**Kick-off: small collaborative arm with camera**

We make small robots and sell them through dealers to workshops that load machines and test parts at a bench. They want a six-axis collaborative arm that finds a part by camera and measures how hard it presses. We plan 3,000 a year.

**Work**
- Carry 3 kg at 500 mm reach, and hold it without a time limit in any pose.
- Base, shoulder and elbow turn at 180°/s, the wrists at 360°/s.
- Base, shoulder and the first two wrist axes turn a full turn each way. The elbow folds 140° each way. The last axis turns endlessly.
- Return to a taught point within ±0.05 mm.
- Sense force and moment at the tool in all six directions.

**Safety**
- On a stop or a mains failure every joint holds by itself, with the payload on. From standstill the tool sags 25 mm at most.
- No single electrical fault may defeat the stop.
- A person can free a joint by hand without power.

**Fit**
- Bench: four M6 bolts on a 110 mm circle, base within a 150 mm circle.
- Mass: 12.5 kg at most, camera included.
- Control box: 48 V, 300 W.
- Tool face: ISO 9409-1-50-4-M6, with an eight-pin M8 port giving 24 V, 0.6 A.
- Camera: a bought vision sensor, 70.4 × 45 × 43 mm, 0.2 kg, with a 14 × 2 mm dovetail rail and two M12 sockets. It must survive 100 N from a leaning hand.
- A pointer on the tool axis, for teaching, ends 90 to 110 mm below the tool face and survives a 20 N sideways knock.

**Surroundings and service**
- Indoor workshop, dust and splashes: IP54.
- Dealers repair arms themselves. They must be able to change one joint with hand tools and leave the others whole.

**Design reasoning**

**What the brief asks of each joint**

The worst pose is the arm stretched out level. From the shoulder axis to the tool face is then 243.55 + 213.2 + √(85.35² + 92.1²) = 582 mm. The payload alone asks 29.4 N × 0.582 m = 17.1 N·m at the shoulder, 10.0 at the elbow (339 mm) and 3.7 at wrist 1 (126 mm). With the arm's own weight I estimate 37, 18 and 5 N·m.

**1. One joint layout in three sizes**

Motors in the base with belts along the arm would lighten the links, but no joint could then be changed alone. So each joint is a closed unit with motor, gear, brake and electronics. One size throughout would save tooling. However, three large joints at the wrist add about 3 kg at roughly 0.5 m, or 15 N·m, and the shoulder has 2 to spare. I use Ø90 for axes 1 and 2, Ø75 for the elbow and Ø63 for the wrists.

**2. Strain wave gears, because backlash shows at the tool**

A planetary gear with 3 arcminutes of play moves the tool 0.5 mm at 582 mm, ten times the allowance. A strain wave gear has practically none. With 200/202 teeth, the flexspline fixed and the toothed ring as output, the ratio is 101.

| | Large | Medium | Small |
|---|---|---|---|
| Motor, rated | 0.6 N·m | 0.3 N·m | 0.15 N·m |
| Through the gear at 70% | 42 N·m | 21 N·m | 11 N·m |
| Gear's mean limit | 39 N·m | 14 N·m | 8.9 N·m |
| Asked | 37 N·m | 18 N·m | 5 N·m |
| Joint peak | 54 N·m | 28 N·m | 11 N·m |

The elbow falls short of holding its load without end. As drawn, it may pass through that pose but not work in it continuously. It must get the large joint's 39 N·m gear; the elbow grows, and its added weight may take no more than the shoulder's spare 2 N·m. A crossed roller bearing round each gear carries the tilting load. Two Ø3 dowels and class 10.9 screws pass torque to the output flange.

**3. A brake that a tiny coil can release**

A spring-applied disc brake needs a coil that overcomes the full spring force, 115 N in the large joint. Instead, a lobed star sits between friction washers on the motor shaft, and a spring lifts a pin into its path. The coil only pushes that pin down 2.5 mm against about 0.6 N. Without power the pin rises.

The star slips at 0.2 × 115 N × 12 mm × 2 faces = 0.55 N·m, or 56 N·m at the joint, which spares the gear. At a friction of 0.15 it still holds 42. The price is a small drop before a lobe meets the pin. Four lobes give 90°/101 = 0.9° at the joint. The wrists turn twice as fast and have two lobes, so that the pin has time to rise; they drop 1.8°. The motor must take the load before the pin is drawn down.

**4. Wires through the middle, angles read at the output**

A stainless tube runs through each hollow motor shaft and turns with the output. Axes 1 to 5 turn a limited amount, so loose PTFE-insulated wires simply twist in the tube between two acetal trumpets. A slip ring in every joint would carry the full supply current through sliding contacts; only endless wrist 3 has one.

Each joint board reads one magnetic disc on the motor side and one on the tube. A 19-bit reading is 0.0007°, or 7 µm at 582 mm. Two run lines reach every joint, and either one cuts the 12 V that feeds gate drivers and brake coil. Power wires are doubled, 3 A each, so the control box is set to give 6 A at most (288 W).

**5. Links that come apart without disturbing a joint**

Every link ends in a spigot and socket with radial countersunk screws: three seams with eight M4 each, seven with six or eight M3. A rubber band covers the heads and seals the seam. A bolted outside flange would be quicker to reach, but would stand out where people touch the arm. The upper arm is a Ø66 tube with a 5 mm wall; 54 N·m gives 54,000/13,600 = 4 MPa, so stiffness and thread depth set the wall.

**6. Force sensing behind the tool face**

Deriving force from motor current would include gear friction. A 7075 disc with three spokes, 6 × 4 mm, joins the tool plate to the wrist, and six gauge bridges read it. A hand pressing 100 N on the camera, 100 mm off axis, makes 10 N·m. The worst spoke carries 10,000/(1.5 × 15.5) = 430 N and bends at 430 × 4.5/16 = 121 MPa, far below the alloy's yield of about 500.

**7. Camera and pointer share the four tool screws**

A bent 3.42 mm sheet lies between tool face and pointer foot. The same hand bends it at the foot's edge with 100 N × 69 mm; over 35 × 3.42²/6 = 68 mm³ that is 101 MPa, against about 190 for 5052-H32. A split clamp grips the camera's rail. The pointer is acetal, so it bends before it marks a workpiece. Camera cables run outside under two straps, because they do not fit the joint tubes.

**Making it at 3,000 a year**

- Housings and elbow corner: die-cast A380. That suits 18,000 ribbed housings a year and asks for core drafts of 1.3° or more, 3 mm nominal walls and 0.6 mm stock on the machined mouths.
- Base, arm tubes, flanges, rear plates and sensor parts: turned and milled aluminium.
- Shafts and catch pins: turned and ground 42CrMo4.
- Brake stars and friction washers: stamped.
- Lids: moulded PC-ABS, 2 mm walls. Gaskets: die-cut foam.
- Base cover and camera bracket: laser-cut 5052, the bracket bent.
- Pointer and foot: turned acetal. Clamp: milled.
- Bought: motors, gear sets, bearings, seals, encoder discs, disc springs, solenoids, slip ring, gauges, camera, connectors and screws.

**Assembly and service**

1. Fit seal, wave washer and stator in the housing; lower in the shaft with its bearings; screw down the rear plate.
2. Stack the brake and press the encoder hub home on the shaft's end.
3. From the other end, fit the gear, then the output flange with its tube.
4. Fit catch pin, board and output disc, thread the wires and test the joint on the bench.
5. Join base, joints and links in order, passing each joint-to-joint plug through the neighbouring housing's window. Tie the wires with the axis at zero. Once axis 1 is in, stick the foam gasket on the base cover and turn the cover's screws in until it lies 0.3 mm inside the foot.
6. Close the lids, then fit bracket, camera, pointer and cables.

To change a joint, the dealer opens its lid and the neighbour where its tube wires end (for axis 1 the base cover, for wrist 3 the sensor flange), unplugs the wires, rolls back the rubber bands and removes the seam screws.

**Check against the brief**

| Target | Verdict |
|---|---|
| 500 mm reach | Met: 542 mm from shoulder axis to tool axis |
| Hold 3 kg without limit | Missed at the elbow: 18 N·m asked, 14 allowed; base and wrists meet it on the estimates, and the shoulder by only 2 N·m, which the larger elbow may use up, so its load must be worked out again from weighed parts; all this only if camera and pointer count in the 3 kg and its centre is at the tool face |
| 180 and 360°/s | To be tested; motors turn at 3,030 and 6,060 rpm |
| Full turns, endless last axis | Met by the joints without camera cables, once wrist 2 turns the tool clear of the arm for wrist 1; over a bench the shoulder is stopped by the bench itself; missed with the cables fitted, when the axes must be limited. Question to the buyer: is that acceptable, or are wider joint tubes with loose data wires, a slip ring for Ethernet and a camera fed from the M8 port worth their cost? The screened cables themselves would not bear a full turn in so short a tube |
| Elbow 140° | Met: 160°, with the tool first turned away from the arm |
| ±0.05 mm | To be tested |
| Six-way force sensing | Six bridges provided; accuracy to be tested |
| Holds without power, sag 25 mm | Missed on the estimates: 9 + 5 + 4 = 18 mm over shoulder, elbow and wrist 1 before the lobes meet the pins, plus the stars' slip as they catch. With the larger elbow, a friction of 0.15 in the star and none in the gear, the shoulder's slip alone is 9 × 39/(42 − 39) = 117 mm. Each board must short its motor's windings through a relay that closes when the 12 V goes, to slow the fall; how far that cuts the slip, and the gear's load at full speed, have to be worked out |
| Stop survives one fault | Two separate run lines; to be tested |
| Release by hand | Missed: only with the lid off, which takes a screwdriver. Each lid must get a sealed spring-return button over the plunger's tail, sunk so that a leaning hand can't drop the arm. The large lid's top stands only 3.4 mm above that tail and the push takes 2.5, so the depth and width of the button's well have to be worked out; the push that turns a freed joint against its shorted windings is to be tested |
| Base in 150 mm | Met: Ø128, and 66.5 mm from the centre at the lead's grommet; four 6.6 mm holes on a 110 mm circle take the M6 bolts |
| 12.5 kg | About 11.35 kg as drawn. The larger elbow may add 2/(9.81 × 0.244) = 0.8 kg, which makes 12.2; to be weighed with relays and buttons |
| 48 V, 300 W | Wires bear 288 W; shoulder, elbow and wrist 1 lifting together at full speed ask (37 × 3.14 + 18 × 3.14 + 5 × 6.28)/0.7 = 292 W before the motors' own losses, so the controller must slow axes that move together, and by how much has to be worked out; the draw with several loaded axes at full speed is to be tested |
| Tool face and M8 port | Face met: four M6 on a 50 mm circle round a 31.5 mm recess; the port's eight pins bear 1.5 A for the 0.6 asked, but its 24 V supply is to be tested at full load; a gripper takes the pointer's place |
| 100 N on camera | Bracket and flexure meet it; grip on the rail to be tested |
| Pointer 90 to 110 mm | Met: 99.4 mm |
| 20 N at the pointer | Met: 20 × 86/74 = 23 MPa in the stem, against about 65 for acetal |
| IP54 | To be tested; the base cover presses a 1 mm foam gasket to 0.7 mm. A 2.28 mm cover would leave it only 0.2 mm of the recess, so the cover is 1.52 mm thick. At Ø97 it gives the foam 2.7 mm to press on beside the lead's pocket, where Ø94 would give 1.2 |
| Change one joint | Met: only screws, plugs, cable ties and rubber bands come undone |

The wrist wires are the other weak spot. A full turn twists them about 3,810° per metre, against 3,820 allowed, so their life needs an early test.

The model that follows doesn't yet have the elbow's larger gear, the shorted windings or the lid buttons. I hold back its release until all three are in and the buyer has answered on the cables, because wider tubes would change the joints themselves.

design.py (build123d, millimetres) builds the pieces and their assembly, and ends with product, the parts list, where each made piece names the folder of its shop programs. Its other words: bodies: what moves as one, the first standing still; joins: how the copies of a body hold; joints: a tree, each at 0 in the pose drawn; stops: copies that meet at the end of a range; couples: gears, screws, belts and cables; followers: pushed along until they touch; springs: their two ends; order: each copy with the way it comes from, and how far; show: about six seconds of the product at work; stands: false if it is held, hung or bolted down; mounted: what a wall, door or bench holds; yearly: how many are made in a year; spec: the ratings, loads, sizes and flows of such a product; drives: what moves each axis; tools: tool points with their payload; harnesses: wires and cables with their ends, holds and runs, cut to length. Part 1 of 3:

FILE: design.py
"""Six-axis collaborative arm, 3 kg at 500 mm, with a wrist camera and a pointer."""

import math
from functools import cache

from build123d import *


# Axis distances
SHOULDER_HEIGHT, UPPER_ARM, FOREARM = 151.85, 243.55, 213.2
SHOULDER_OUT, ELBOW_BACK, WRIST_OUT = 120, 93, 104.05
WRIST_SPAN, TOOL_REACH = 85.35, 92.1

POSE = {"base": -6, "shoulder": -98, "elbow": 57, "wrist 1": -49, "wrist 2": -90, "wrist 3": 0}

# Fits (on the diameter), lead-ins and casting allowances
CLOSE, SLIP, BOND = 0.02, 0.04, 0.06
PRESS = 0.002  # of the diameter, between ground steel faces
LEAD, STOCK = 0.4, 0.6
WALL, WALL_DRAFT, CORE_DRAFT, PIN_DRAFT = 3, 1.3, 2, 3
PITCH = {2: 0.4, 2.5: 0.45, 3: 0.5, 4: 0.7, 6: 1, 8: 1, 12: 1}
CLEARANCE = {2: 2.4, 2.5: 2.9, 3: 3.4, 4: 4.5, 6: 6.6}
CAP_HEAD = {2: 3.8, 2.5: 4.5, 3: 5.5, 4: 7, 6: 10}  # ISO 4762
HEX_KEY = {2: 1.5, 2.5: 2, 3: 2.5, 4: 3, 6: 5}
PAN_HEAD = {2.5: (5, 2.1), 3: (5.6, 2.4)}  # ISO 7045
SUNK_HEAD, SUNK_RIM, SUNK_BY = {3: 5, 4: 7}, 0.2, 0.1  # small heads, as the countersinks of DIN 965 would cut into the walls of the flat rings' grooves
SINK = {d: round(head + 2 * (SUNK_RIM + SUNK_BY), 1) for d, head in SUNK_HEAD.items()}

# Seams
GROOVE, BAND_PROUD, BAND_STRETCH, LEDGE = 1, 0.3, 0.7, 1
SCREW_EDGE, SPIGOT_SHORT = 1.5, 0.2  # screw diameters to the socket's mouth and to the spigot's end; a tube stops short of the ledge
RUNNING_GAP = 0.5
WEAR_DEPTH, WEAR_SEAT, WEAR_LIP = 1.3, 1.2, RUNNING_GAP + 0.3
NECK_TAPER, NECK_BLEND = 0.8, 3

# Lids
LID_WALL, LID_TAPER, LID_FLOOR = 2, 5, 1.8
BEAD, BEAD_HEIGHT, BEAD_DRAFT = 1.1, 1.2, 1
SKIRT, SKIRT_DIP, SKIRT_PLAY, LID_PROUD = 0.9, 1, 0.2, 0.3
GASKET, GASKET_FITTED = 2, 1.4  # self-adhesive closed-cell foam
POST_ANGLES, POST_STUD = (60, 180, 300), 6

# Common to all joints
RATIO = 101
BOARD, BOARD_LIFT = 1.6, 15
CATCH_ANGLE, LEADS_ANGLE = 110, 250
NOTCH, PLUG_NOTCH, WINDOW, SLEEVE, SLEEVE_NOTCH = 7, 11, 12, 2.4, 6  # the bus plug, 9.8 x 5, passes window and plug notch
PILOT, LIP, PRELOAD_GAP, PRELOAD_FREE = 1.5, 1, 1.2, 2.2
TIE_POST, TIE_POST_LENGTH, TIE_POST_Y = 2.5, 25, 6
FLANGE_PIN, FLANGE_PIN_LENGTH, FLANGE_PIN_HOLE, FLANGE_PIN_ANGLES = 3, 8, 5, (18, 198)
FLANGE_SLOT, FLANGE_SLOT_RUN = FLANGE_PIN + SLIP, 0.6  # width, and length of the straight flanks
GUIDE_WALL, GUIDE_STEM, GUIDE_NECK, GUIDE_HEAD, GUIDE_FLARE, GUIDE_TIGHT = 0.85, 5, 1.6, 6.2, 5, 0.08
SOCKET_ANGLES = {"J1": 214, "J2": 328, "J3": 272, "J4": 80}  # bus by the cable tube, bus by the port, motor, brake

# Brakes
RETAINER_NECK, RETAINER_RIM, HUB_GRIP, HUB_WEB = 2, 1.5, 3.2, 1
PULL_RIM, PULL_RIM_OUT, PULL_RIM_DROP = 1.8, 1.5, 0.8
SPACER, FRICTION, STAR, LOBE_ROOT, LOBE_TIP, LOBE_SHORT = 0.5, 0.76, 1.52, 7, 3, 1.5
CATCH_D, CATCH_LENGTH, CATCH_LIFT, CATCH_STROKE = 6, 11.5, 5, 2.5
BUSH_D, BUSH_HEAD_D, BUSH_HEAD, BUSH_DEPTH, BUSH_FLOOR, BUSH_VENT = 8, 9, 2.7, 9.6, 1, 2
SPRING_D, SPRING_WIRE, SPRING_COILS, SPRING_FREE, SPRING_WELL_D, SPRING_WELL = 3.8, 0.25, 9, 16.2, 4.2, 9.5
SPRING_FITTED = BUSH_DEPTH + CATCH_LIFT - CATCH_LENGTH + SPRING_WELL
SOLENOID_D, SOLENOID_LENGTH, SOLENOID_NECK, PLUNGER_D, PLUNGER_TAIL = 10, 15, 5.5, 2, 3

# Encoders. Each disc has a track of 32 pole pairs and one of 31 on a steel back, which its head reads as an absolute angle of 19 bits.
# The field of such short poles falls to a thousandth in 3.3 mm, so neither head sees the disc on the board's other side.
HEAD_HEIGHT, AIR_GAP, DISC = 0.9, 0.4, 1.5
OUTPUT_HUB_WALL, OUTPUT_RING_HEIGHT, TUBE_SHORT = 4, 7.3, 0.2
TUBE_WALL, TUBE_FLAT, TUBE_FLAT_LENGTH, TUBE_BEARING, TUBE_PLAY, TUBE_MOUTH = 1.1, 0.2, 5.4, 3.967, 0.015, 7.5
SET_SCREW, SET_SCREW_LENGTH, SET_SCREW_Z, SET_SCREW_ANGLE = 3, 4, 3.7, 150
DRIVE_SCREW_LENGTH, DRIVE_SCREW_TURN = 5, 90  # the slip ring's set screw, round from the disc's

BOTTOM, TOP = (Align.CENTER, Align.CENTER, Align.MIN), (Align.CENTER, Align.CENTER, Align.MAX)


def tan(degrees):
    return math.tan(math.radians(degrees))


def polar(r, degrees, z=0):
    return r * math.cos(math.radians(degrees)), r * math.sin(math.radians(degrees)), z


def spaced(count):
    """Even angles that straddle the x axis."""
    return [360 * (k + 0.5) / count for k in range(count)]


class Seam:
    """A socket that takes a spigot and radial countersunk screws under a flat ring. z = 0 is its mouth; it runs down."""

    def __init__(self, r, socket, band, screw, length, count):
        self.r, self.socket, self.band, self.screw, self.length, self.count = r, socket, band, screw, length, count
        self.edge = SCREW_EDGE * screw
        self.groove, self.depth, self.throat = r - GROOVE, 2 * self.edge + SPIGOT_SHORT, socket - LEDGE
        self.spigot, self.band_bore = socket - SLIP / 2, self.groove - BAND_STRETCH

    def screws(self, r):
        """Where the screws cross radius r, with z pointing outward."""
        return [Rot(Z=a) * Pos(r, 0, -self.edge) * Rot(Y=90) for a in spaced(self.count)]


class JointSize:
    """One size of joint. z runs from output to lid and x to the side port; z = 0 is the port's axis."""

    def __init__(self, name, **sizes):
        self.__dict__.update(sizes, name=name)
        self.r, self.end = self.seam.r, RUNNING_GAP - self.out
        self.rim_plane = Plane((0, 0, self.rim), x_dir=(1, 0, tan(self.slope)), z_dir=(-tan(self.slope), 0, 1))
        self.rim_top = self.rim + self.r * tan(self.slope)
        self.roller_z = self.spline_h - self.out
        self.gear_seat = self.roller_z + self.roller_h + self.brim
        self.web = self.gear_seat + 4
        self.front_bearing = self.gear_seat + 1.5 - self.bearing_h
        self.seal_z = self.front_bearing - PRELOAD_GAP - self.seal_h - 0.2
        self.hub_end = self.seal_z - LIP
        self.stack_z = self.web + 1 + self.turns
        self.deck = self.stack_z + self.stack + self.turns + 2
        self.plate_top = self.deck + self.bearing_h
        self.board_z = self.plate_top + BOARD_LIFT
        self.board_top = self.board_z + BOARD
        self.lid_seat = self.board_top + self.lid_post
        self.shaft_z = self.roller_z - self.cam_h + LIP
        self.brake_z = self.plate_top - PILOT + RETAINER_NECK + RETAINER_RIM
        self.brake_top = self.brake_z + 2 * (SPACER + FRICTION) + STAR
        self.motor_ring_z, self.output_ring_z = self.board_z - HEAD_HEIGHT - AIR_GAP - DISC, self.board_top + HEAD_HEIGHT + AIR_GAP
        self.shaft_top = self.motor_ring_z - HUB_WEB
        self.tube_z = LIP - self.out - self.flange_web
        self.tube_top = self.output_ring_z + OUTPUT_RING_HEIGHT - TUBE_SHORT
        self.flange_pilot, self.cable_way = self.spline_h - self.cam_h - 0.5, round(self.tube_mouth + 0.3, 1)
        self.plate_r, self.board_r, self.catch_r = self.r - 4.5, self.post_r + 3.6, self.stator_d / 2 + 2.5
        self.seal_d, self.collar_d, self.rotor_bore = self.shaft_d + 6, self.shaft_d + 2.5, self.shaft_d + 4
        self.hub_bore = round(self.shaft_d * (1 - PRESS), 3)
        self.bearing_seat = self.bearing_d + CLOSE  # G6: the rings slide under the preload and centre on the gear, then the retaining compound sets
        self.journal, self.tie_post_x = self.tube_d - TUBE_PLAY, math.sqrt(self.post_r**2 - TIE_POST_Y**2)
        self.gear_thread = self.gear_screw_length - self.roller_h - self.brim + 1
        self.plate_thread = self.plate_screw_length - self.bearing_h + 1
        self.plate_angles = [self.rib_angle, 180 - self.rib_angle, 180 + self.rib_angle, 360 - self.rib_angle]


LARGE = JointSize(
    "Large", seam=Seam(45, 40.5, 10.5, 4, 10, 8), out=61, port=59, rim=31.5, slope=20, top=57, crown=11, post_r=36, screw=3,
    gear=17, gear_d=80, gear_circle=74, gear_angles=range(0, 360, 30), gear_screw_length=25, race_d=65, roller_h=14, brim=3,
    spline_d=60, spline_h=14, spline_circle=54, spline_bore=46, teeth_d=43.2, cam_h=7.5,
    flange_web=4.5, flange_angles=range(0, 360, 45), flange_screw_length=25, tube_d=9.525, tube_mouth=7.938,
    stator_d=60, stator_bore=36, stack=25, turns=5, shaft_d=20, shaft_bore=15, bearing=6804, bearing_d=32, bearing_h=7, seal_h=4,
    rib_angle=30, plate_screw_length=12, washer_d=28, lobes=4, brake_newtons=115, springs=4, spring_strip=0.42, lid_post=15, socket_r=24,
    tube_bearing="R1038", tube_bearing_d=15.875, pole=1.5, disc_d=34.5, disc_bore=18.5, head="iC-MU150", head_r=13.5,
)
MEDIUM = JointSize(
    "Medium", seam=Seam(37.5, 33.5, 8, 3, 8, 8), out=49, port=48, rim=31, slope=15, top=58, crown=10, post_r=30, screw=3,
    gear=14, gear_d=70, gear_circle=64, gear_angles=spaced(8), gear_screw_length=20, race_d=55, roller_h=12, brim=2.5,
    spline_d=50, spline_h=12.5, spline_circle=44, spline_bore=38, teeth_d=35.6, cam_h=6.5,
    flange_web=3.5, flange_angles=range(0, 360, 45), flange_screw_length=20, tube_d=9.525, tube_mouth=7.938,
    stator_d=50, stator_bore=30, stack=14, turns=4, shaft_d=15, shaft_bore=11, bearing=6802, bearing_d=24, bearing_h=5, seal_h=3,
    rib_angle=22.5, plate_screw_length=10, washer_d=22, lobes=4, brake_newtons=80, springs=5, spring_strip=0.35, lid_post=22, socket_r=22,
    tube_bearing="R1038", tube_bearing_d=15.875, pole=1.5, disc_d=34.5, disc_bore=18.5, head="iC-MU150", head_r=13.5,
)
SMALL = JointSize(
    "Small", seam=Seam(31.5, 28, 8, 3, 8, 6), out=45.5, port=39.85, rim=29, slope=15, top=51, crown=8, post_r=24, screw=2.5,
    gear=11, gear_d=58, gear_circle=52, gear_angles=spaced(6), gear_screw_length=16, race_d=44, roller_h=9, brim=2,
    spline_d=41, spline_h=11.5, spline_circle=36, spline_bore=30, teeth_d=28, cam_h=6,
    flange_web=3.5, flange_angles=range(0, 360, 60), flange_screw_length=20, tube_d=7.938, tube_mouth=6.35,
    stator_d=38, stator_bore=24, stack=12, turns=4, shaft_d=12, shaft_bore=9, bearing=6801, bearing_d=21, bearing_h=5, seal_h=3,
    rib_angle=30, plate_screw_length=10, washer_d=18, lobes=2, brake_newtons=37, springs=6, spring_strip=0.26, lid_post=20, socket_r=19,
    tube_bearing="R1810", tube_bearing_d=12.7, pole=1.28, disc_d=30, disc_bore=15, head="iC-MU", head_r=11.25,
)
SIZES = [LARGE, LARGE, MEDIUM, SMALL, SMALL, SMALL]
LONG_NECK = WRIST_OUT - SMALL.out

# Base
BASE_R, BASE_FOOT, BASE_CONE_TOP, BASE_BORE = 64, 20, 78, 72
BASE_HEIGHT = SHOULDER_HEIGHT - LARGE.out
BOLT_CIRCLE, POCKET_R, POCKET_FLANK = 110, 6.5, 48
DOWEL_D, DOWEL_DEPTH = 5, 8
COVER_D, COVER, COVER_RECESS, COVER_CIRCLE, COVER_ANGLES = 97, 1.52, 2.5, 82, (90, 210, 330)
COVER_GASKET, COVER_GASKET_FITTED = 1, 0.7  # self-adhesive closed-cell foam
COVER_Z = COVER_RECESS - COVER_GASKET_FITTED - COVER
LEAD_Z, LEAD_HOLE, LEAD_D = 9, 11, 8
CONNECTOR_D, GROMMET_GRIP, GROMMET_LIP = 22, 20, 1.5
LEAD_CLIP_D, LEAD_CLIP_WIDTH, LEAD_CLIP_TAB, LEAD_CLIP_SCREW, LEAD_CLIP_THREAD, LEAD_CLIP_Y, LEAD_POCKET = 13, 8, 1.2, 11, 10, -38.3, 34
EARTH_R, EARTH_ANGLE, EARTH_STEP, BASE_THROAT = 29, 90, 60, 46
BASE_POST_ANGLE, BASE_PLUG = 225, (-29, 4, 22)

# Arm tubes and elbow corner
UPPER_TUBE_R, UPPER_TUBE_BORE, FORE_TUBE_R, FORE_TUBE_BORE = 33, 56, 27, 44.45
FLARE_RIM, FLARE_BLEND = 2.5, 4
FORE_SEAM = Seam(33, 29, 8, 3, 8, 6)
CORNER_X, CORNER_Z, CORNER_COLLAR = 46, ELBOW_BACK - MEDIUM.out, 5.9
UPPER_TUBE = (LARGE.seam, MEDIUM.seam, UPPER_ARM - LARGE.port - MEDIUM.port, UPPER_TUBE_R, UPPER_TUBE_BORE, 10, 5)
FORE_TUBE = (FORE_SEAM, SMALL.seam, FOREARM - CORNER_X - SMALL.port, FORE_TUBE_R, FORE_TUBE_BORE, 6, 5)

# Tool flange, ISO 9409-1-50-4-M6; z = 0 is the tool face
TOOL_CIRCLE, TOOL_RECESS, TOOL_RECESS_DEPTH, TOOL_PIN, TOOL_PLATE = 50, 31.5, 6, 6, 7.5
TOOL_TOP = TOOL_REACH - SMALL.out
SOCKET_Z, SOCKET_FLAT, SENSOR_GAP, TOOL_CHAMFER = 21.5, 30.5, 0.4, 0.5
BOSS_D, BOSS_PLAY, SEAL_ROOT, SEAL_Z, SEAL_WIDTH, HUB_PILOT, HUB_CIRCLE = 21.8, 0.3, 20, 9, 2, 6, 13
FLEXURE_Z, FLEXURE, FLEXURE_R, SPOKE, SPOKE_FROM, SPOKE_TO, FLEXURE_CIRCLE = 15.5, 4, 26.5, 6, 11, 20, 46.5
SPOKE_ANGLES, RING_SCREW_ANGLES, TOOL_POST_ANGLES = (0, 120, 240), range(30, 360, 60), (105, 225, 345)
TOOL_POST, TOOL_BOARD_R, GAUGE_R, FLEXURE_THREAD, HUB_THREAD = 6, 26, (SPOKE_FROM + SPOKE_TO) / 2, 5, 6.8
SENSOR_PIN, SENSOR_PIN_LENGTH, SENSOR_PIN_HOLE, HUB_PINS, RIM_PIN_ANGLE = 3, 8, 4.6, ((7.5, 0), (-7, 0)), 60  # unevenly placed, so that they fit one way
RELIEF_D, RELIEF = 7, 2.5
TOOL_SOCKETS = {"J1": (0, 0), "J2": (11, -12), "J3": (15, 10), "J4": (3, 14), "J5": (3, -14)}
TOOL_BOARD_Z = FLEXURE_Z + FLEXURE + TOOL_POST

# Bracket, clamp, camera and pointer
SHEET, BEND_R, BEND_X, BEND_ANGLE, BRACKET_WIDTH, LEG = 3.42, 3.5, 57, 84, 35, 36
CLAMP_LENGTH, CLAMP_WIDTH, CLAMP_HEIGHT, CLAMP_SCREWS, PINCH_X, PINCH_Z = 36, 25.4, 14.287, ((10, -2), (30, -2)), 20, 8
SLIT, SLIT_Y, SLIT_FLOOR, RAIL_PLAY = 2.5, 4.25, 2, 0.1
RAIL_WIDTH, RAIL_HEIGHT, RAIL_ANGLE = 14, 2, 60
CAMERA_LENGTH, CAMERA_WIDTH, CAMERA_HEIGHT, CAMERA_CAP, CAMERA_FRONT = 70.4, 45, 43, 10, 60
RAIL_CORNER, VENT_AT, CAMERA_SCREW, CAMERA_SCREW_LENGTH, CAMERA_SCREW_IN = 2, (3.3, 30), 2, 12, 3.3
M12_APART, M12_Z, M12_OUT, PLUG_AXIS, PLUG_ARM, PLUG_SWING = 18.5, 12.25, 14, 19, 42, 35
FOOT, FOOT_PILOT, FOOT_SINK, POINTER_D, POINTER_TIP, POINTER_CONE = 10, 6, 4, 9.525, 99, 9
LIMITER_D, LIMITER_HEAD, POINTER_SEAT, CLIP_ROOT, CLIP_GROOVE = 9, 1, 9, 7, 1.1
STRAP_WIDTH, STRAP, BUNDLE = 20, 1.5, 10
UPPER_STRAP_AT, UPPER_STRAP_ANGLE, FORE_STRAP_AT, FORE_STRAP_ANGLE = 108, 42, 100, 205


# Features that many pieces share

def corners(points):
    """An outline whose corners are sharp (u, v), chamfered (u, v, c) or rounded (u, v, -R), as (u, v, centre of the arc that ends there)."""
    out = []
    for before, (u, v, *edge), after in zip(points[-1:] + points[:-1], points, points[1:] + points[:1]):
        if not edge:
            out.append((u, v, None))
            continue
        here = Vector(u, v)
        back, on = ((Vector(*p[:2]) - here).normalized() for p in (before, after))
        half = math.radians(back.get_angle(on)) / 2
        reach = edge[0] if edge[0] > 0 else -edge[0] / math.tan(half)
        a, b, centre = here + back * reach, here + on * reach, here + (back + on).normalized() * (reach / math.cos(half))
        out += [(a.X, a.Y, None), (b.X, b.Y, (centre.X, centre.Y) if edge[0] < 0 else None)]
    return out


def section(points, plane=Plane.XZ):
    """The sketch of an outline; on XZ it is the half section (r, z) of a turned shape."""
    nodes = corners(points)
    with BuildSketch(plane) as sketch:
        with BuildLine():
            for a, b in zip(nodes[-1:] + nodes[:-1], nodes):
                if b[2]:
                    centre, chord = Vector(*b[2]), (Vector(*a[:2]) + Vector(*b[:2])) / 2
                    ThreePointArc(a[:2], centre + (chord - centre).normalized() * math.dist(b[:2], b[2]), b[:2])
                else:
                    Line(a[:2], b[:2])
        make_face()
    return sketch.sketch


def tap_drill(d):
    return round(d - PITCH[d], 2)


def drill_depth(d, thread):
    return thread + 2 * PITCH[d]


def blind_hole(d, depth):
    """Down from each current location, ending in the drill's point."""
    Cylinder(d / 2, depth, align=TOP, mode=Mode.SUBTRACT)
    with Locations((0, 0, -depth)):
        Cone(0, d / 2, 0.3 * d, align=TOP, mode=Mode.SUBTRACT)


def tapped_hole(d, thread):
    blind_hole(tap_drill(d), drill_depth(d, thread))
    Cylinder(d / 2, thread, align=TOP, mode=Mode.SUBTRACT)


def around(r, angles, z=0, turn=Rot()):
    return [Rot(Z=a) * Pos(r, 0, z) * turn for a in angles]


FLIP = Rot(X=180)


def cut_socket(seam, mouth):
    """Mouth face, bore with lead-in, groove for the flat ring and countersunk holes."""
    plane = Plane(mouth)
    outline = [(0, -seam.depth), (seam.socket, -seam.depth), (seam.socket, 0, 0.3), (seam.groove, 0), (seam.groove, -seam.band),
               (seam.r + 1.2, -seam.band), (seam.r + 1.2, 2), (0, 2)]
    revolve(section(outline, Plane(mouth * Rot(X=90))), Axis(plane.origin, plane.z_dir), mode=Mode.SUBTRACT)
    countersinks(seam, mouth)


@cache
def sunk_hole(d, depth):
    sink, hole = SINK[d] / 2, CLEARANCE[d] / 2
    with BuildPart() as cutter:
        revolve(section([(0, -depth), (hole, -depth), (hole, hole - sink), (sink + 0.1, 0.1), (0, 0.1)]), Axis.Z)
    return cutter.part


def countersinks(seam, mouth):
    with Locations([mouth * at for at in seam.screws(seam.groove)]):
        add(sunk_hole(seam.screw, seam.groove - seam.socket + 0.5), mode=Mode.SUBTRACT)


@cache
def ring(bore, outside, height, edge=0):
    with BuildPart() as part:
        with BuildSketch():
            Circle(outside / 2)
            Circle(bore / 2, mode=Mode.SUBTRACT)
        extrude(amount=height)
        if edge:
            chamfer(part.edges().filter_by(GeomType.CIRCLE), edge)
    return part.part


def port_mouth(port):
    return Plane((port, 0, 0), x_dir=(0, 0, 1), z_dir=(1, 0, 0)).location


# Joint housing: a die-cast T with three cores

@cache
def housing_skin(j, port):
    """The outside as cast, with stock on both mouths."""
    neck_end, low = port - j.seam.band, j.end - STOCK
    with BuildPart() as skin:
        with Locations((0, 0, low - 1)):
            Cylinder(j.r, j.rim_top + 10 - low, rotation=(0, 0, 180), align=BOTTOM)
        with Locations(Rot(Y=90)):
            Cone(j.r - NECK_TAPER, j.r + NECK_TAPER * (port + 2 - neck_end) / neck_end, port + 2, align=BOTTOM)
        fillet(skin.edges().filter_by(GeomType.BSPLINE), NECK_BLEND)
        split(bisect_by=j.rim_plane, keep=Keep.BOTTOM)
        revolve(section([(0, low - 2), (j.r + 1, low - 2), (j.r + 1, low + 0.3), (j.r - 7, low - 0.2), (0, low - 0.2)]), Axis.Z, mode=Mode.SUBTRACT)
        collar = j.seam.groove + STOCK
        mouth = [(port + 3, 0), (port + 3, j.r + 1.2), (neck_end + 0.1, j.r + 1.2), (neck_end + STOCK, collar), (port + 0.4, collar), (port + 0.8, j.r - 7), (port + 0.8, 0)]
        revolve(section(mouth), Axis.X, mode=Mode.SUBTRACT)
    return skin.part


@cache
def motor_room(j):
    """The core from the lid's side: bearing hub, stator sleeve and the ribbed cable way round it."""
    lip, seal, seat, stator = j.shaft_d / 2 + 0.5, j.seal_d / 2 - 0.4, j.bearing_d / 2 - 0.3, j.stator_d / 2
    deck, top = j.deck + STOCK, j.rim_top + 2
    lean = (deck - j.web) * tan(CORE_DRAFT)
    outline = [(0, j.hub_end), (lip - 0.2, j.hub_end), (lip, j.seal_z + 0.7), (seal - 0.35, j.seal_z + 0.7), (seal, j.front_bearing - 0.2, 1),
               (seat - 0.55, j.front_bearing - 0.2), (seat, j.web), (stator - 0.3 - lean, j.web, -0.8), (stator - 0.3, deck), (stator + SLEEVE, deck),
               (stator + SLEEVE + lean, j.web, -1), (j.r - WALL - (top - j.web) * tan(WALL_DRAFT), j.web, -1), (j.r - WALL, top), (0, top)]
    with BuildPart() as room:
        revolve(section(outline), Axis.Z)
        for angle in j.gear_angles:  # a rib for each gear screw; four rise to carry the rear plate
            height = (deck if angle in j.plate_angles else j.gear_seat + drill_depth(j.screw, j.gear_thread) + 2) - j.web
            root, tip = j.screw + height * tan(WALL_DRAFT), j.screw
            rib = [(-root, j.web - 1), (root, j.web - 1), (tip, j.web + height), (-tip, j.web + height)]
            extrude(section(rib, Plane.YZ.offset(stator + 0.5)).rotate(Axis.Z, angle), 15, dir=polar(1, angle), mode=Mode.SUBTRACT)
        for angle in (CATCH_ANGLE, LEADS_ANGLE):  # ways through the sleeve for the catch's bush and the motor leads
            notch = [(-4.8, j.deck - SLEEVE_NOTCH, -1), (4.8, j.deck - SLEEVE_NOTCH, -1), (5.4, deck + 1), (-5.4, deck + 1)]
            extrude(section(notch, Plane.YZ.offset(stator - 2.5)).rotate(Axis.Z, angle), SLEEVE + 3.5, dir=polar(1, angle))
    return room.part


@cache
def gear_room(j):
    """The core from the output's side, round the hub that reaches into the flexspline."""
    hub, race, bore, low = j.bearing_d / 2 + 1.8, j.race_d / 2, j.gear_d / 2 - 0.25, j.end - 2
    outline = [(0, low), (bore, low), (bore - (j.gear_seat - low) * tan(CORE_DRAFT), j.gear_seat - STOCK, -0.8), (race, j.gear_seat - STOCK),
               (race - 1, j.gear_seat + 0.7), (hub + 0.6, j.gear_seat + 0.7, -0.8), (hub, j.hub_end, -0.8), (0, j.hub_end)]
    with BuildPart() as room:
        revolve(section(outline), Axis.Z)
    return room.part


@cache
def port_room(j, port):
    """The core from the side port: a pocket that follows the barrel, and the cable window."""
    floor, ledge, throat = 0.6 * j.r, port - j.seam.depth + STOCK, j.seam.throat
    outline = [(floor, 0), (floor, throat - (ledge - floor) * tan(WALL_DRAFT), -0.8), (ledge, throat), (port + 2, j.seam.socket - 0.3), (port + 2, 0)]
    with BuildPart() as room:
        revolve(section(outline), Axis.X)
        Cylinder(min(j.r - 0.5, port - j.seam.depth - 0.05), 4 * j.r, rotation=(0, 0, 180), mode=Mode.SUBTRACT)
        with BuildSketch(Plane.YZ.offset(j.r + 1)):
            with Locations((0, 7)):
                SlotOverall(28, WINDOW, rotation=90)
        extrude(amount=-6.5, taper=PIN_DRAFT + 1)
    return room.part


def motor_bores(j):
    """What is cut from the lid's side: deck, stator seat, bearing seat, seal seat and lip."""
    lip, seal, seat, stator, floor = j.shaft_d / 2 + 1, j.seal_d / 2, j.bearing_seat / 2, (j.stator_d + BOND) / 2, j.front_bearing - PRELOAD_GAP
    return [(0, j.hub_end - 1), (lip, j.hub_end - 1), (lip, j.seal_z), (seal, j.seal_z), (seal, floor), (seat, floor), (seat, j.web, 0.3), (seat + 1, j.web),
            (seat + 1, j.stack_z), (stator, j.stack_z), (stator, j.deck, 0.3), (j.plate_r + 0.4, j.deck), (j.plate_r + 0.4, j.deck + 2), (0, j.deck + 2)]


def gear_bores(j):
    """What is cut from the output's side: end face, wear ring step and gear seat."""
    bore, step = (j.gear_d + CLOSE) / 2, j.r - WEAR_DEPTH
    return [(j.race_d / 2 - 2, j.end - 2), (j.r + 1, j.end - 2), (j.r + 1, j.end + WEAR_SEAT), (step, j.end + WEAR_SEAT), (step, j.end), (bore, j.end, 0.3),
            (bore, j.gear_seat), (j.race_d / 2 - 2, j.gear_seat)]


@cache
def make_housing(j, port):
    with BuildPart() as housing:
        add(housing_skin(j, port))
        for room in (motor_room(j), gear_room(j), port_room(j, port)):
            add(room, mode=Mode.SUBTRACT)
        revolve(section(motor_bores(j)), Axis.Z, mode=Mode.SUBTRACT)
        revolve(section(gear_bores(j)), Axis.Z, mode=Mode.SUBTRACT)
        cut_socket(j.seam, port_mouth(port))
        with Locations(around(j.gear_circle / 2, j.gear_angles, j.gear_seat, FLIP)):
            tapped_hole(j.screw, j.gear_thread)
        with Locations(around(j.post_r, j.plate_angles, j.deck)):
            tapped_hole(j.screw, j.plate_thread)
    return housing.part


# Lid, gasket and seam rings

def lid_plane(j, lift=0):
    return j.rim_plane.offset(GASKET_FITTED + lift)


def skirt_plane(j):
    """The lid's edge: it laps over the barrel, least above the port."""
    slope = tan(j.slope + SKIRT_DIP)
    return Plane((0, 0, j.rim_top - SKIRT - j.r * slope), x_dir=(1, 0, slope), z_dir=(-slope, 0, 1))


def lid_cone(j, grow, top, crown, taper=LID_TAPER):
    """A cone set off toward the port so that the slanted rim cuts it in the barrel's outline."""
    shift, r = j.r * tan(j.slope) * tan(taper), j.r + LID_PROUD + grow
    outline = [(0, 0), (r + j.rim * tan(taper), 0), (r - (top - j.rim) * tan(taper), top, -crown), (0, top)]
    return section(outline, Plane.XZ.shift_origin((shift, 0, 0))), Axis((shift, 0, 0), (0, 0, 1))


def lid_pocket_r(j):
    return PAN_HEAD[j.screw][0] / 2 + 0.3


@cache
def lid_outside(j):
    pocket, hole = lid_pocket_r(j), CLEARANCE[j.screw] / 2
    with BuildPart() as lid:
        revolve(*lid_cone(j, BEAD, j.top, BEAD, BEAD_DRAFT))
        split(bisect_by=lid_plane(j, BEAD_HEIGHT), keep=Keep.BOTTOM)
        revolve(*lid_cone(j, 0, j.top, j.crown))
        split(bisect_by=skirt_plane(j), keep=Keep.TOP)
        with BuildSketch(Plane.XY.offset(j.lid_seat + LID_FLOOR)):  # scoops for the screw heads, open toward the edge
            with Locations(around(j.post_r + 5, POST_ANGLES)):
                SlotCenterToCenter(10, 2 * pocket)
        extrude(amount=j.crown, taper=-PIN_DRAFT, mode=Mode.SUBTRACT)
        with Locations(around(j.post_r, POST_ANGLES, j.lid_seat)):
            Cylinder(hole, LID_FLOOR, align=BOTTOM, mode=Mode.SUBTRACT)
    return lid.part


@cache
def lid_room(j):
    boss = 2 * lid_pocket_r(j) + 3.6
    with BuildPart() as room:
        revolve(*lid_cone(j, SKIRT_PLAY - LID_PROUD, j.top, BEAD, BEAD_DRAFT))  # the rebate that holds the gasket and centres the lid on the barrel
        split(bisect_by=lid_plane(j), keep=Keep.BOTTOM)
        revolve(*lid_cone(j, -LID_WALL, j.top - LID_WALL, j.crown - LID_WALL))
        with BuildSketch(Plane.XY.offset(j.top)):  # screw bosses, joined to the wall
            with Locations(around(j.post_r + 5, POST_ANGLES)):
                SlotCenterToCenter(10, boss)
        extrude(amount=j.lid_seat - j.top, taper=PIN_DRAFT, mode=Mode.SUBTRACT)
    return room.part


@cache
def make_lid(j):
    with BuildPart() as lid:
        add(lid_outside(j))
        add(lid_room(j), mode=Mode.SUBTRACT)
    return lid.part


def gasket_axes(j):
    """Half axes of the gasket's outer and inner edge."""
    long = j.r / math.cos(math.radians(j.slope))
    return (long, j.r), (long - 3.2, j.r - 3.2)


@cache
def make_gasket(j):
    outer, inner = gasket_axes(j)
    with BuildPart() as gasket:
        with BuildSketch():
            Ellipse(*outer)
            Ellipse(*inner, mode=Mode.SUBTRACT)
        extrude(amount=GASKET)
    return gasket.part


@cache
def make_flat_ring(seam):
    """The bore is under size, so that the ring grips its groove."""
    bore, outside = seam.band_bore, seam.r + BAND_PROUD
    with BuildPart() as band:
        revolve(section([(bore, -seam.band), (outside, -seam.band, -0.5), (outside, 0, -0.5), (bore, 0)]), Axis.Z)
    return band.part


def wear_ring_profile(j):
    """The lip crosses the running gap and presses on the flat ring's edge, which also keeps this ring on its step."""
    bore, lip, outside = j.r - WEAR_DEPTH - 0.04, j.seam.groove + 0.2, j.r
    return [(bore, 0), (lip, 0), (lip, -WEAR_LIP), (outside, -WEAR_LIP), (outside, WEAR_SEAT), (bore, WEAR_SEAT, 0.3)]


@cache
def make_wear_ring(j):
    with BuildPart() as wear:
        revolve(section(wear_ring_profile(j)), Axis.Z)
    return wear.part


# Made pieces inside a joint

def flange_profile(j):
    """z = 0 is the face that bears on the circular spline."""
    seam, seat, way = j.seam, (j.journal + SLIP) / 2, j.cable_way / 2
    dish, pilot, floor = seam.groove - seam.length - 0.5, (j.spline_bore - SLIP) / 2, j.flange_pilot - j.seal_h
    return [(way, -j.flange_web, 0.3), (dish, -j.flange_web), (dish, -seam.depth, 0.3), (seam.spigot, -seam.depth, 0.3), (seam.spigot, 0, 0.3), (pilot, 0),
            (pilot, j.flange_pilot, LEAD), (j.seal_d / 2, j.flange_pilot, 0.3), (j.seal_d / 2, floor), (seat, floor, 0.3), (seat, LIP - j.flange_web), (way, LIP - j.flange_web)]


@cache
def make_output_flange(j):
    """The pilot alone centres it. The circular spline's dowels stand in radial slots, whose flanks clock it and take torque."""
    with BuildPart() as flange:
        revolve(section(flange_profile(j)), Axis.Z)
        with Locations(around(j.spline_circle / 2, j.flange_angles)):
            Hole(CLEARANCE[j.screw] / 2)
        with BuildSketch():
            with Locations(around(j.spline_circle / 2, FLANGE_PIN_ANGLES)):
                SlotCenterToCenter(FLANGE_SLOT_RUN, FLANGE_SLOT)
        extrude(amount=-j.flange_web, mode=Mode.SUBTRACT)
        with Locations(j.seam.screws(j.seam.groove)):
            Cylinder(j.seam.screw / 2, j.seam.length + 2, align=TOP, mode=Mode.SUBTRACT)
            blind_hole(tap_drill(j.seam.screw), drill_depth(j.seam.screw, j.seam.length + 2))
    return flange.part


def tube_ends(j):
    return [FLIP, Pos(Z=j.tube_top - j.tube_z)]


def drive_screw_way(r, z):
    """On the axis of the slip ring's set screw, z pointing outward."""
    return Rot(Z=DRIVE_SCREW_TURN) * Pos(r, 0, z) * Rot(Y=90)


@cache
def make_cable_tube(j):
    """Ground all over and bonded into the output flange. It slides in its ball bearing, so flange and tube draw out together."""
    length = j.tube_top - j.tube_z
    with BuildPart() as tube:
        with BuildSketch():
            Circle(j.journal / 2)
            Circle(j.tube_d / 2 - TUBE_WALL, mode=Mode.SUBTRACT)
        extrude(amount=length)
        with Locations(tube_ends(j)):  # reamed for the wire guides or the slip ring's stem
            Cylinder(j.tube_mouth / 2, TUBE_MOUTH, align=TOP, mode=Mode.SUBTRACT)
        with Locations((j.tube_d / 2 - TUBE_FLAT, 0, length)):  # flat for the set screw
            Box(1, j.tube_d, TUBE_FLAT_LENGTH, align=(Align.MIN, Align.CENTER, Align.MAX), mode=Mode.SUBTRACT)
        if j is SMALL:
            with Locations(drive_screw_way(0, j.output_ring_z + SET_SCREW_Z - j.tube_z)):
                Cylinder(CLEARANCE[SET_SCREW] / 2, j.tube_d, align=BOTTOM, mode=Mode.SUBTRACT)
    return tube.part


def wire_guide_bore(j):
    """The radius of the bore at the stem's end and at the throat."""
    bore = j.tube_mouth / 2 - GUIDE_WALL
    return bore - (GUIDE_STEM + GUIDE_NECK) * tan(BEAD_DRAFT), bore


@cache
def make_wire_guide(j):
    """A trumpet in each end of the cable tube: it keeps the wires off the metal and bends them gently. z = 0 is its shoulder."""
    (tip, throat), stem, shoulder = wire_guide_bore(j), (j.tube_mouth + GUIDE_TIGHT) / 2, j.tube_d / 2 + 0.4
    sweep = math.degrees(math.asin((GUIDE_HEAD - GUIDE_NECK) / GUIDE_FLARE))
    with BuildPart() as guide:
        with BuildSketch(Plane.XZ):
            with BuildLine():
                flare = CenterArc((throat + GUIDE_FLARE, GUIDE_NECK), GUIDE_FLARE, 180, -sweep)
                rim = (flare @ 1).X + 0.5
                Polyline(flare @ 1, (rim, GUIDE_HEAD), (rim, GUIDE_HEAD - GUIDE_WALL), (shoulder + 0.1, GUIDE_NECK + 2), (shoulder, 0), (stem, 0),
                         (stem, 0.6 - GUIDE_STEM), (stem - 0.2, -GUIDE_STEM), (tip, -GUIDE_STEM), flare @ 0)
            make_face()
        revolve(axis=Axis.Z)
    return guide.part


def shaft_profile(j):
    """z = 0 is the end that stands in the wave generator. Both end seats are ground k5."""
    bore, seat, collar, rotor, stop = j.shaft_bore / 2, j.shaft_d / 2, j.collar_d / 2, (j.rotor_bore - BOND) / 2, j.rotor_bore / 2 + 1
    front, magnet, rear, top = (z - j.shaft_z for z in (j.front_bearing + j.bearing_h, j.stack_z - 1, j.deck - PILOT, j.shaft_top))
    return [(bore, 0), (seat, 0, LEAD), (seat, front), (collar, front), (collar, front + 3), (stop, front + 3), (stop, magnet), (rotor, magnet),
            (rotor, rear - 3), (collar, rear - 2), (collar, rear), (seat, rear), (seat, top, LEAD), (bore, top)]


@cache
def make_motor_shaft(j):
    with BuildPart() as shaft:
        revolve(section(shaft_profile(j)), Axis.Z)
    return shaft.part


def plate_profile(j):
    """z = 0 is the face that lies on the housing's deck."""
    seat, pilot, way, floor = j.bearing_seat / 2, (j.stator_d + BOND - CLOSE) / 2, j.bearing_d / 2 - 1.5, j.bearing_h - PILOT
    return [(seat, -PILOT, 0.3), (pilot, -PILOT, 0.3), (pilot, 0), (j.plate_r, 0, 0.3), (j.plate_r, j.bearing_h, 0.3), (way, j.bearing_h, 0.3), (way, floor), (seat, floor)]


def plug_notch(j, inset=0):
    """The way for the bus plug, beside the tie post."""
    x, near, far, corner = j.catch_r + inset, NOTCH / 2 - inset, NOTCH / 2 - PLUG_NOTCH + inset, inset - NOTCH / 2
    return [(j.r, near), (x, near, corner), (x, far, corner), (j.r, far)]


def wire_notches(j):
    """Ways for the bus plug and the motor leads, in rear plate and board alike."""
    with BuildSketch() as notches:
        add(section(plug_notch(j), Plane.XY))
        with Locations(around(j.catch_r + NOTCH, [LEADS_ANGLE])):
            SlotCenterToCenter(NOTCH, NOTCH)
    return notches.sketch


@cache
def make_rear_plate(j):
    with BuildPart() as plate:
        revolve(section(plate_profile(j)), Axis.Z)
        extrude(wire_notches(j), j.bearing_h, mode=Mode.SUBTRACT)
        with Locations(around(j.post_r, j.plate_angles)):
            Hole(CLEARANCE[j.screw] / 2)
        with Locations(around(j.post_r, POST_ANGLES)):
            Hole(j.screw / 2)
        with Locations((j.tie_post_x, TIE_POST_Y)):
            Hole(TIE_POST / 2)
        with Locations(polar(j.catch_r, CATCH_ANGLE)):
            Hole(BUSH_D / 2)
    return plate.part


def retainer_profile(j):
    bore, neck, rim, top = j.hub_bore / 2, j.collar_d / 2, j.washer_d / 2, RETAINER_NECK + RETAINER_RIM
    return [(bore, 0, 0.3), (neck, 0, 0.2), (neck, RETAINER_NECK), (rim, RETAINER_NECK), (rim, top), (bore, top, 0.3)]


@cache
def make_retainer(j):
    with BuildPart() as retainer:
        revolve(section(retainer_profile(j)), Axis.Z)
    return retainer.part


def encoder_hub_profile(j):
    """The outer retainer. z = 0 is its web, which butts on the shaft's end and so fixes the brake spring's height.
    A rim stands out beyond the encoder's disc, so that a puller draws hub, disc and tube bearing off as one."""
    bore, rim, neck, seat, top = j.hub_bore / 2, j.washer_d / 2, (j.disc_bore - CLOSE) / 2, (j.tube_bearing_d + CLOSE) / 2, HUB_WEB + TUBE_BEARING
    way, pull, ledge = j.tube_bearing_d // 2 - 1, j.disc_d / 2 + PULL_RIM_OUT, HUB_WEB - PULL_RIM_DROP
    return [(bore, -HUB_GRIP, 0.3), (rim, -HUB_GRIP), (rim, ledge - PULL_RIM), (pull, ledge - PULL_RIM), (pull, ledge), (rim, ledge),
            (rim, HUB_WEB), (neck, HUB_WEB), (neck, top, 0.3), (seat, top, 0.3), (seat, HUB_WEB),
            (seat - 0.8, HUB_WEB), (seat - 0.8, HUB_WEB - 0.2), (way, HUB_WEB - 0.2), (way, 0), (bore, 0)]


@cache
def make_encoder_hub(j):
    with BuildPart() as hub:
        revolve(section(encoder_hub_profile(j)), Axis.Z)
    return hub.part


def star_outline(j):
    """Four lobes, or two on the faster wrists: at full speed a gap takes 4 ms to pass."""
    root, tip, outline = j.washer_d / 2 + 1, j.catch_r - LOBE_SHORT, []
    lobe = [(root, -LOBE_ROOT / 2, -2), (tip, -LOBE_TIP / 2, -0.8), (tip, LOBE_TIP / 2, -0.8), (root, LOBE_ROOT / 2, -2)]
    shoulder = [(root, root, LOBE_ROOT / 2 + 2 - root)]
    for angle in range(0, 360, 90):
        quarter = shoulder if angle % (360 // j.lobes) else lobe + shoulder
        outline += [(*tuple(Vector(x, y).rotate(Axis.Z, angle))[:2], edge) for x, y, edge in quarter]
    return outline


@cache
def make_brake_star(j):
    with BuildPart() as star:
        extrude(section(star_outline(j), Plane.XY), STAR, dir=(0, 0, 1))
        Hole(j.shaft_d / 2 + 0.1)
    return star.part


@cache
def make_friction_washer(j):
    with BuildPart() as washer:
        Cylinder(j.washer_d / 2, FRICTION, align=BOTTOM)
        Hole(j.shaft_d / 2 + 0.1)
    return washer.part


def catch_profile():
    """z = 0 is the lower end. The top edge is left square: the lobes would ride over a chamfer."""
    r = (CATCH_D - SLIP) / 2
    return [(0, 0), (r, 0, 0.3), (r, CATCH_LENGTH), (0, CATCH_LENGTH)]


@cache
def make_catch_pin():
    with BuildPart() as pin:
        revolve(section(catch_profile()), Axis.Z)
        Cylinder(SPRING_WELL_D / 2, SPRING_WELL, align=BOTTOM, mode=Mode.SUBTRACT)
    return pin.part


def bush_profile():
    """z = 0 is the shoulder. The bush guides the pin to just under the star, and its vented floor carries the spring."""
    seat, head, bore, vent, foot = BUSH_D / 2 + 0.015, BUSH_HEAD_D / 2, CATCH_D / 2, BUSH_VENT / 2, -BUSH_DEPTH - BUSH_FLOOR
    return [(vent, foot), (seat, foot, LEAD), (seat, 0), (head, 0), (head, BUSH_HEAD, 0.3), (bore, BUSH_HEAD, 0.2), (bore, -BUSH_DEPTH), (vent, -BUSH_DEPTH)]


@cache
def make_catch_bush():
    with BuildPart() as bush:
        revolve(section(bush_profile()), Axis.Z)
    return bush.part


def make_catch_spring():
    return ring(SPRING_D - 2 * SPRING_WIRE, SPRING_D, SPRING_FITTED)


def board_socket(j, ref):
    """The sockets stand in a ring round the output encoder's disc."""
    return polar(j.socket_r, SOCKET_ANGLES[ref])[:2]


@cache
def make_joint_board(j):
    with BuildPart() as board:
        Cylinder(j.board_r, BOARD, align=BOTTOM)
        extrude(wire_notches(j), BOARD, mode=Mode.SUBTRACT)
        with BuildSketch():  # room for the tie post
            with Locations((j.catch_r - 1.5, 0)):
                RectangleRounded(2 * NOTCH, TIE_POST_Y + 3, 2, align=Align.MIN)
        extrude(amount=BOARD, mode=Mode.SUBTRACT)
        Hole(j.disc_bore / 2 + 0.5)
        with Locations(around(j.post_r, POST_ANGLES)):
            Hole(j.screw / 2 + 0.1)
        with Locations(polar(j.catch_r, CATCH_ANGLE)):
            Hole(3.1)
    return board.part


# Bought pieces inside a joint

@cache
def make_stator(j):
    bore, back, top = j.stator_bore / 2, j.stator_d / 2, j.stack + j.turns
    outline = [(bore, 0), (bore + 0.5, 0), (bore + 0.5, -j.turns, -1), (back - 2, -j.turns, -1), (back - 2, 0), (back, 0), (back, j.stack),
               (back - 2, j.stack), (back - 2, top, -1), (bore + 0.5, top, -1), (bore + 0.5, j.stack), (bore, j.stack)]
    with BuildPart() as stator:
        revolve(section(outline), Axis.Z)
    return stator.part


def make_rotor(j):
    return ring(j.rotor_bore, j.stator_bore - 1, j.stack + 2, 0.3)


def make_bearing_inner(j):
    return ring(j.shaft_d, j.shaft_d + 0.32 * (j.bearing_d - j.shaft_d), j.bearing_h, 0.3)


def make_bearing_outer(j):
    return ring(j.shaft_d + 0.37 * (j.bearing_d - j.shaft_d), j.bearing_d, j.bearing_h, 0.3)


def make_tube_bearing_inner(j):
    return ring(j.tube_d, j.tube_d + 0.4 * (j.tube_bearing_d - j.tube_d), TUBE_BEARING, 0.15)


def make_tube_bearing_outer(j):
    return ring(j.tube_d + 0.45 * (j.tube_bearing_d - j.tube_d), j.tube_bearing_d, TUBE_BEARING, 0.15)


@cache
def make_wave_washer(j):
    """As it sits, pressing into the bearing; crests on the x axis, troughs on the y axis."""
    bore, outside, strip, height = j.bearing_d - 3, j.bearing_d - 0.3, 0.2, PRELOAD_GAP + 0.15
    rise, crest = height - strip, bore / 2
    under = [(-outside, rise), (-crest, rise), (-1, 0), (1, 0), (crest, rise), (outside, rise)]
    with BuildPart() as washer:
        extrude(section(under + [(x, z + strip) for x, z in reversed(under)]), outside, both=True)
        add(ring(bore, outside, height), mode=Mode.INTERSECT)
    return washer.part


@cache
def make_lip_seal(j):
    lip, back, h = j.shaft_d / 2, j.seal_d / 2, j.seal_h
    outline = [(back - 1, 0), (back, 0), (back, h), (lip + 0.8, h), (lip, h / 2 + 0.2), (lip, h / 2 - 0.2), (lip + 0.6, 0.6), (lip + 1.3, 0.6), (lip + 1.3, h - 1), (back - 1, h - 1)]
    with BuildPart() as seal:
        revolve(section(outline), Axis.Z)
    return seal.part


@cache
def make_wave_generator(j):
    """Cam with its flexible ball bearing; the nose runs in the flange's seal. z = 0 is the shaft's end."""
    way, seat, nose, cam, top = j.shaft_bore / 2, j.hub_bore / 2, j.shaft_d / 2, j.teeth_d / 2 - 0.6, j.cam_h - LIP
    tip = -LIP - j.seal_h
    with BuildPart() as generator:
        revolve(section([(way, tip), (nose, tip, LEAD), (nose, -LIP), (cam, -LIP), (cam, top, LEAD), (seat, top, 0.3), (seat, 0), (way, 0)]), Axis.Z)
    return generator.part


@cache
def make_flexspline(j):
    """The hat; z = 0 is the roller bearing's face toward the output."""
    outside, top, brim = j.teeth_d / 2, j.roller_h + j.brim, j.race_d / 2 + 1
    outline = [(outside - 0.5, -j.cam_h), (outside, -j.cam_h), (outside, top - 1), (brim, top - 1), (brim, j.roller_h), (j.gear_d / 2, j.roller_h),
               (j.gear_d / 2, top, LEAD), (brim, top), (brim, top - 0.5), (outside - 0.5, top - 0.5)]
    with BuildPart() as hat:
        revolve(section(outline), Axis.Z)
        with Locations(around(j.gear_circle / 2, j.gear_angles)):
            Hole(CLEARANCE[j.screw] / 2)
    return hat.part


@cache
def make_circular_spline(j):
    pilot, teeth, step = j.spline_bore / 2, j.teeth_d / 2 + 0.1, j.spline_h - j.cam_h
    with BuildPart() as spline:
        revolve(section([(pilot, 0, LEAD), (j.spline_d / 2, 0), (j.spline_d / 2, j.spline_h), (teeth, j.spline_h), (teeth, step), (pilot, step)]), Axis.Z)
        with Locations(around(j.spline_circle / 2, j.flange_angles)):
            Hole(CLEARANCE[j.screw] / 2)
        with Locations(around(j.spline_circle / 2, FLANGE_PIN_ANGLES, 0, FLIP)):
            blind_hole(FLANGE_PIN, FLANGE_PIN_HOLE)
    return spline.part


@cache
def make_roller_outer(j):
    with BuildPart() as outer:
        add(ring(j.race_d + 0.4, j.gear_d, j.roller_h))
        with Locations(around(j.gear_circle / 2, j.gear_angles)):
            Hole(CLEARANCE[j.screw] / 2)
    return outer.part


@cache
def make_roller_inner(j):
    with BuildPart() as inner:
        add(ring(j.spline_bore, j.race_d, j.roller_h))
        with Locations(around(j.spline_circle / 2, j.flange_angles)):
            Hole(j.screw / 2)
    return inner.part


def make_spacer(j):
    return ring(j.shaft_d + 0.1, j.washer_d, SPACER)  # DIN 988


@cache
def make_brake_spring(j):
    """Disc springs face to face, as they sit. The pack is squeezed by 1.6 or more, onto the flat top of its curve,
    where 0.2 of tolerance or wear in the stack changes its force by 3%."""
    bore, outside, pitch = j.shaft_d / 2 + 0.15, j.washer_d / 2 - 0.15, (j.shaft_top - HUB_GRIP - j.brake_top + 0.1) / j.springs
    with BuildPart() as pack:
        for n in range(j.springs):
            (low, high), z, top = (bore, outside) if n % 2 else (outside, bore), n * pitch, (n + 1) * pitch + 0.03
            revolve(section([(low, z), (high, top - j.spring_strip), (high, top), (low, z + j.spring_strip)]), Axis.Z)
    return pack.part


def make_motor_ring(j):
    return ring(j.disc_bore, j.disc_d, DISC, 0.2)


def set_screw_turns(j):
    return (0, DRIVE_SCREW_TURN) if j is SMALL else (0,)


@cache
def make_output_ring(j):
    """Set to its air gap on a feeler, and held by a set screw on the tube's flat. The small one has a second thread, for the slip ring."""
    seat, hub = j.tube_d / 2, j.tube_d / 2 + OUTPUT_HUB_WALL
    outline = [(seat, 0, 0.3), (j.disc_d / 2, 0), (j.disc_d / 2, DISC), (hub, DISC), (hub, OUTPUT_RING_HEIGHT, 1), (seat, OUTPUT_RING_HEIGHT)]
    with BuildPart() as disc:
        revolve(section(outline), Axis.Z)
        with Locations(around(0, set_screw_turns(j), SET_SCREW_Z, Rot(Y=90))):
            Cylinder(SET_SCREW / 2, hub + 1, align=BOTTOM, mode=Mode.SUBTRACT)
    return disc.part


ARMATURE_Z, ARMATURE = 6, 7

@cache
def make_solenoid():
    """z = 0 is the face that stands on the board."""
    with BuildPart() as coil:
        Cylinder(SOLENOID_D / 2, SOLENOID_LENGTH, align=BOTTOM)
        Cylinder(3, SOLENOID_NECK, align=TOP)
        with Locations((0, 0, ARMATURE_Z + ARMATURE)):
            Cylinder(2.5, ARMATURE + CATCH_STROKE, align=TOP, mode=Mode.SUBTRACT)
        Hole(PLUNGER_D / 2 + 0.02)
    return coil.part


@cache
def make_plunger():
    """Its rod only pushes on the catch pin. With the lid off, a finger on its tail frees the joint."""
    tip, tail = CATCH_LIFT - BOARD_LIFT - BOARD, SOLENOID_LENGTH + PLUNGER_TAIL
    with BuildPart() as plunger:
        with Locations((0, 0, ARMATURE_Z)):
            Cylinder(2.45, ARMATURE, align=BOTTOM)
        with Locations((0, 0, tip)):
            Cylinder((PLUNGER_D - BOND) / 2, tail - tip, align=BOTTOM)
    return plunger.part


SLIP_RING_D, SLIP_RING_FROM, SLIP_RING_TO, SLIP_RING_STEM, SLIP_RING_FLAT = 13, 1, 13, 7, 2.8
FORK, FORK_SLOT, FORK_PAST = 9, 5.4, 2.5


@cache
def make_slip_ring_rotor():
    """z = 0 is the collar that stands on the output encoder's hub. The brass stem is piloted in the cable tube and driven by its flat."""
    with BuildPart() as rotor:
        Cylinder(4.5, SLIP_RING_TO - 2, align=BOTTOM)
        Cylinder(SLIP_RING_D / 2, SLIP_RING_FROM - 0.2, align=BOTTOM)
        Cylinder((SMALL.tube_mouth - CLOSE) / 2, SLIP_RING_STEM, align=TOP)
        chamfer(rotor.edges().sort_by(Axis.Z)[0], 0.3)
        with Locations(drive_screw_way(SLIP_RING_FLAT, SET_SCREW_Z - OUTPUT_RING_HEIGHT)):
            Box(CLEARANCE[SET_SCREW], SMALL.tube_mouth, 1, align=BOTTOM, mode=Mode.SUBTRACT)
    return rotor.part


@cache
def make_slip_ring_stator():
    """The brush case rides on the rotor. Its fork lies loose round a lid post, and is wider than the post's corners."""
    with BuildPart() as case:
        with Locations((0, 0, SLIP_RING_FROM)):
            Cylinder(SLIP_RING_D / 2, SLIP_RING_TO - SLIP_RING_FROM, align=BOTTOM)
        with BuildSketch(Plane.XY.offset(8)):
            Rectangle(SMALL.post_r + FORK_PAST, FORK, align=(Align.MIN, Align.CENTER))
            with Locations((SMALL.post_r + FORK_PAST, 0)):
                SlotCenterToCenter(2 * FORK_PAST + 1, FORK_SLOT, mode=Mode.SUBTRACT)
        extrude(amount=1.5)
        Cylinder(4.55, SLIP_RING_TO - 1.9, align=BOTTOM, mode=Mode.SUBTRACT)
    return case.part


# Base, arm tubes and elbow corner

def base_profile():
    seam, top = LARGE.seam, BASE_HEIGHT
    return [(COVER_D / 2 + 0.2, 0, 0.3), (BASE_R, 0, 0.5), (BASE_R, BASE_FOOT, -6), (seam.r, BASE_CONE_TOP, -6), (seam.r, top - seam.band), (seam.groove, top - seam.band),
            (seam.groove, top), (seam.socket, top, 0.3), (seam.socket, top - seam.depth), (BASE_THROAT / 2, top - seam.depth, 1),
            (BASE_THROAT / 2, EARTH_STEP, 1), (BASE_BORE / 2, EARTH_STEP), (BASE_BORE / 2, COVER_RECESS, 0.5), (COVER_D / 2 + 0.2, COVER_RECESS)]  # inside


def pocket_outline(inset=0):
    """A bolt pocket on the x axis: a V that closes round the bolt's head."""
    r = POCKET_R - inset
    apex = BOLT_CIRCLE / 2 - r / math.sin(math.radians(POCKET_FLANK))
    x, y, _ = polar(30, POCKET_FLANK)
    return [(apex + x, y), (apex, 0, -r), (apex + x, -y)]


def lead_pocket_outline(inset=0):
    """Room for the lead's clip, open to the bore."""
    x, back, front = LEAD_POCKET / 2 - inset, GROMMET_GRIP - BASE_R + inset, -BASE_THROAT / 2
    return [(-x, front), (-x, back, inset - 5), (x, back, inset - 5), (x, front)]


BASE_POST = Rot(Z=BASE_POST_ANGLE) * Pos(EARTH_R, 0, EARTH_STEP) * FLIP
LEAD_CLIP_SEAT = Pos(LEAD_CLIP_SCREW, LEAD_CLIP_Y, LEAD_Z + LEAD_CLIP_D / 2) * FLIP


@cache
def make_base():
    with BuildPart() as base:
        revolve(section(base_profile()), Axis.Z)
        for angle in spaced(4):
            extrude(section(pocket_outline(), Plane.XY.offset(BASE_FOOT)).rotate(Axis.Z, angle), BASE_HEIGHT, dir=(0, 0, 1), mode=Mode.SUBTRACT)
        with Locations(around(BOLT_CIRCLE / 2, spaced(4))):
            Hole(CLEARANCE[6] / 2)
        with Locations(around(BOLT_CIRCLE / 2, (0, 180), 0, FLIP)):
            blind_hole(DOWEL_D, DOWEL_DEPTH)
        with Locations(around(COVER_CIRCLE / 2, COVER_ANGLES, COVER_RECESS, FLIP) + around(EARTH_R, [EARTH_ANGLE], EARTH_STEP, FLIP)):
            tapped_hole(3, 7)
        with Locations(BASE_POST):
            tapped_hole(TIE_POST, POST_STUD + 0.5)
        with Locations(Pos(0, -BASE_R, LEAD_Z) * Rot(X=90)):
            Cylinder(LEAD_HOLE / 2, BASE_R, align=TOP, mode=Mode.SUBTRACT)
        extrude(section(lead_pocket_outline(), Plane.XY), LEAD_CLIP_SEAT.position.Z, dir=(0, 0, 1), mode=Mode.SUBTRACT)
        with Locations(LEAD_CLIP_SEAT):
            tapped_hole(4, LEAD_CLIP_THREAD)
        countersinks(LARGE.seam, Pos(Z=BASE_HEIGHT))
    return base.part


@cache
def make_base_cover():
    with BuildPart() as cover:
        Cylinder(COVER_D / 2, COVER, align=BOTTOM)
        with Locations(around(COVER_CIRCLE / 2, COVER_ANGLES, 0, FLIP)):
            add(sunk_hole(3, COVER), mode=Mode.SUBTRACT)
    return cover.part


@cache
def make_cover_gasket():
    """It surrounds the screws, so that nothing creeps in past their heads."""
    with BuildPart() as gasket:
        add(ring(BASE_BORE + 1, COVER_D, COVER_GASKET))
        with Locations(around(COVER_CIRCLE / 2, COVER_ANGLES)):
            Hole(CLEARANCE[3] / 2)
    return gasket.part


@cache
def make_grommet():
    """z = 0 is the base's outside. The hole squeezes the sleeve by a fifth, so that it seals; a lip springs out behind the wall."""
    bore, hole, lip, end = LEAD_D / 2, LEAD_HOLE / 2 + 0.4, LEAD_HOLE / 2 + 0.9, -GROMMET_GRIP - GROMMET_LIP
    outline = [(bore, end), (hole - 0.8, end), (lip, -GROMMET_GRIP), (hole, -GROMMET_GRIP), (hole, 0), (7.5, 0), (7.5, 2.5, -1.5), (bore, 2.5)]
    with BuildPart() as grommet:
        revolve(section(outline), Axis.Z)
    return grommet.part


@cache
def make_lead_clip():
    """A P-clip that takes pull and twist off the lead's cores."""
    with BuildPart() as clip:
        with BuildSketch(Plane.XZ):
            Circle(LEAD_CLIP_D / 2)
            with Locations((0, LEAD_CLIP_D / 2)):
                Rectangle(LEAD_CLIP_SCREW + 4, LEAD_CLIP_TAB, align=(Align.MIN, Align.MAX))
            Circle(LEAD_D / 2, mode=Mode.SUBTRACT)
        extrude(amount=LEAD_CLIP_WIDTH / 2, both=True)
        with Locations((LEAD_CLIP_SCREW, 0)):
            Hole(CLEARANCE[4] / 2)
    return clip.part


@cache
def make_arm_connector():
    """Twist-lock connector."""
    r = CONNECTOR_D / 2
    outline = [(0, 0), (5.5, 0), (7, 14), (r - 2, 18), (r - 2, 38), (r, 38, 0.8), (r, 54, 0.8), (r - 2.5, 54), (r - 2.5, 44), (0, 44)]
    with BuildPart() as connector:
        revolve(section(outline), Axis.Z)
        with Locations(around(4.5, spaced(8), 44) + [Pos(Z=44)]):
            Cylinder(0.6, 7, align=BOTTOM)
    return connector.part
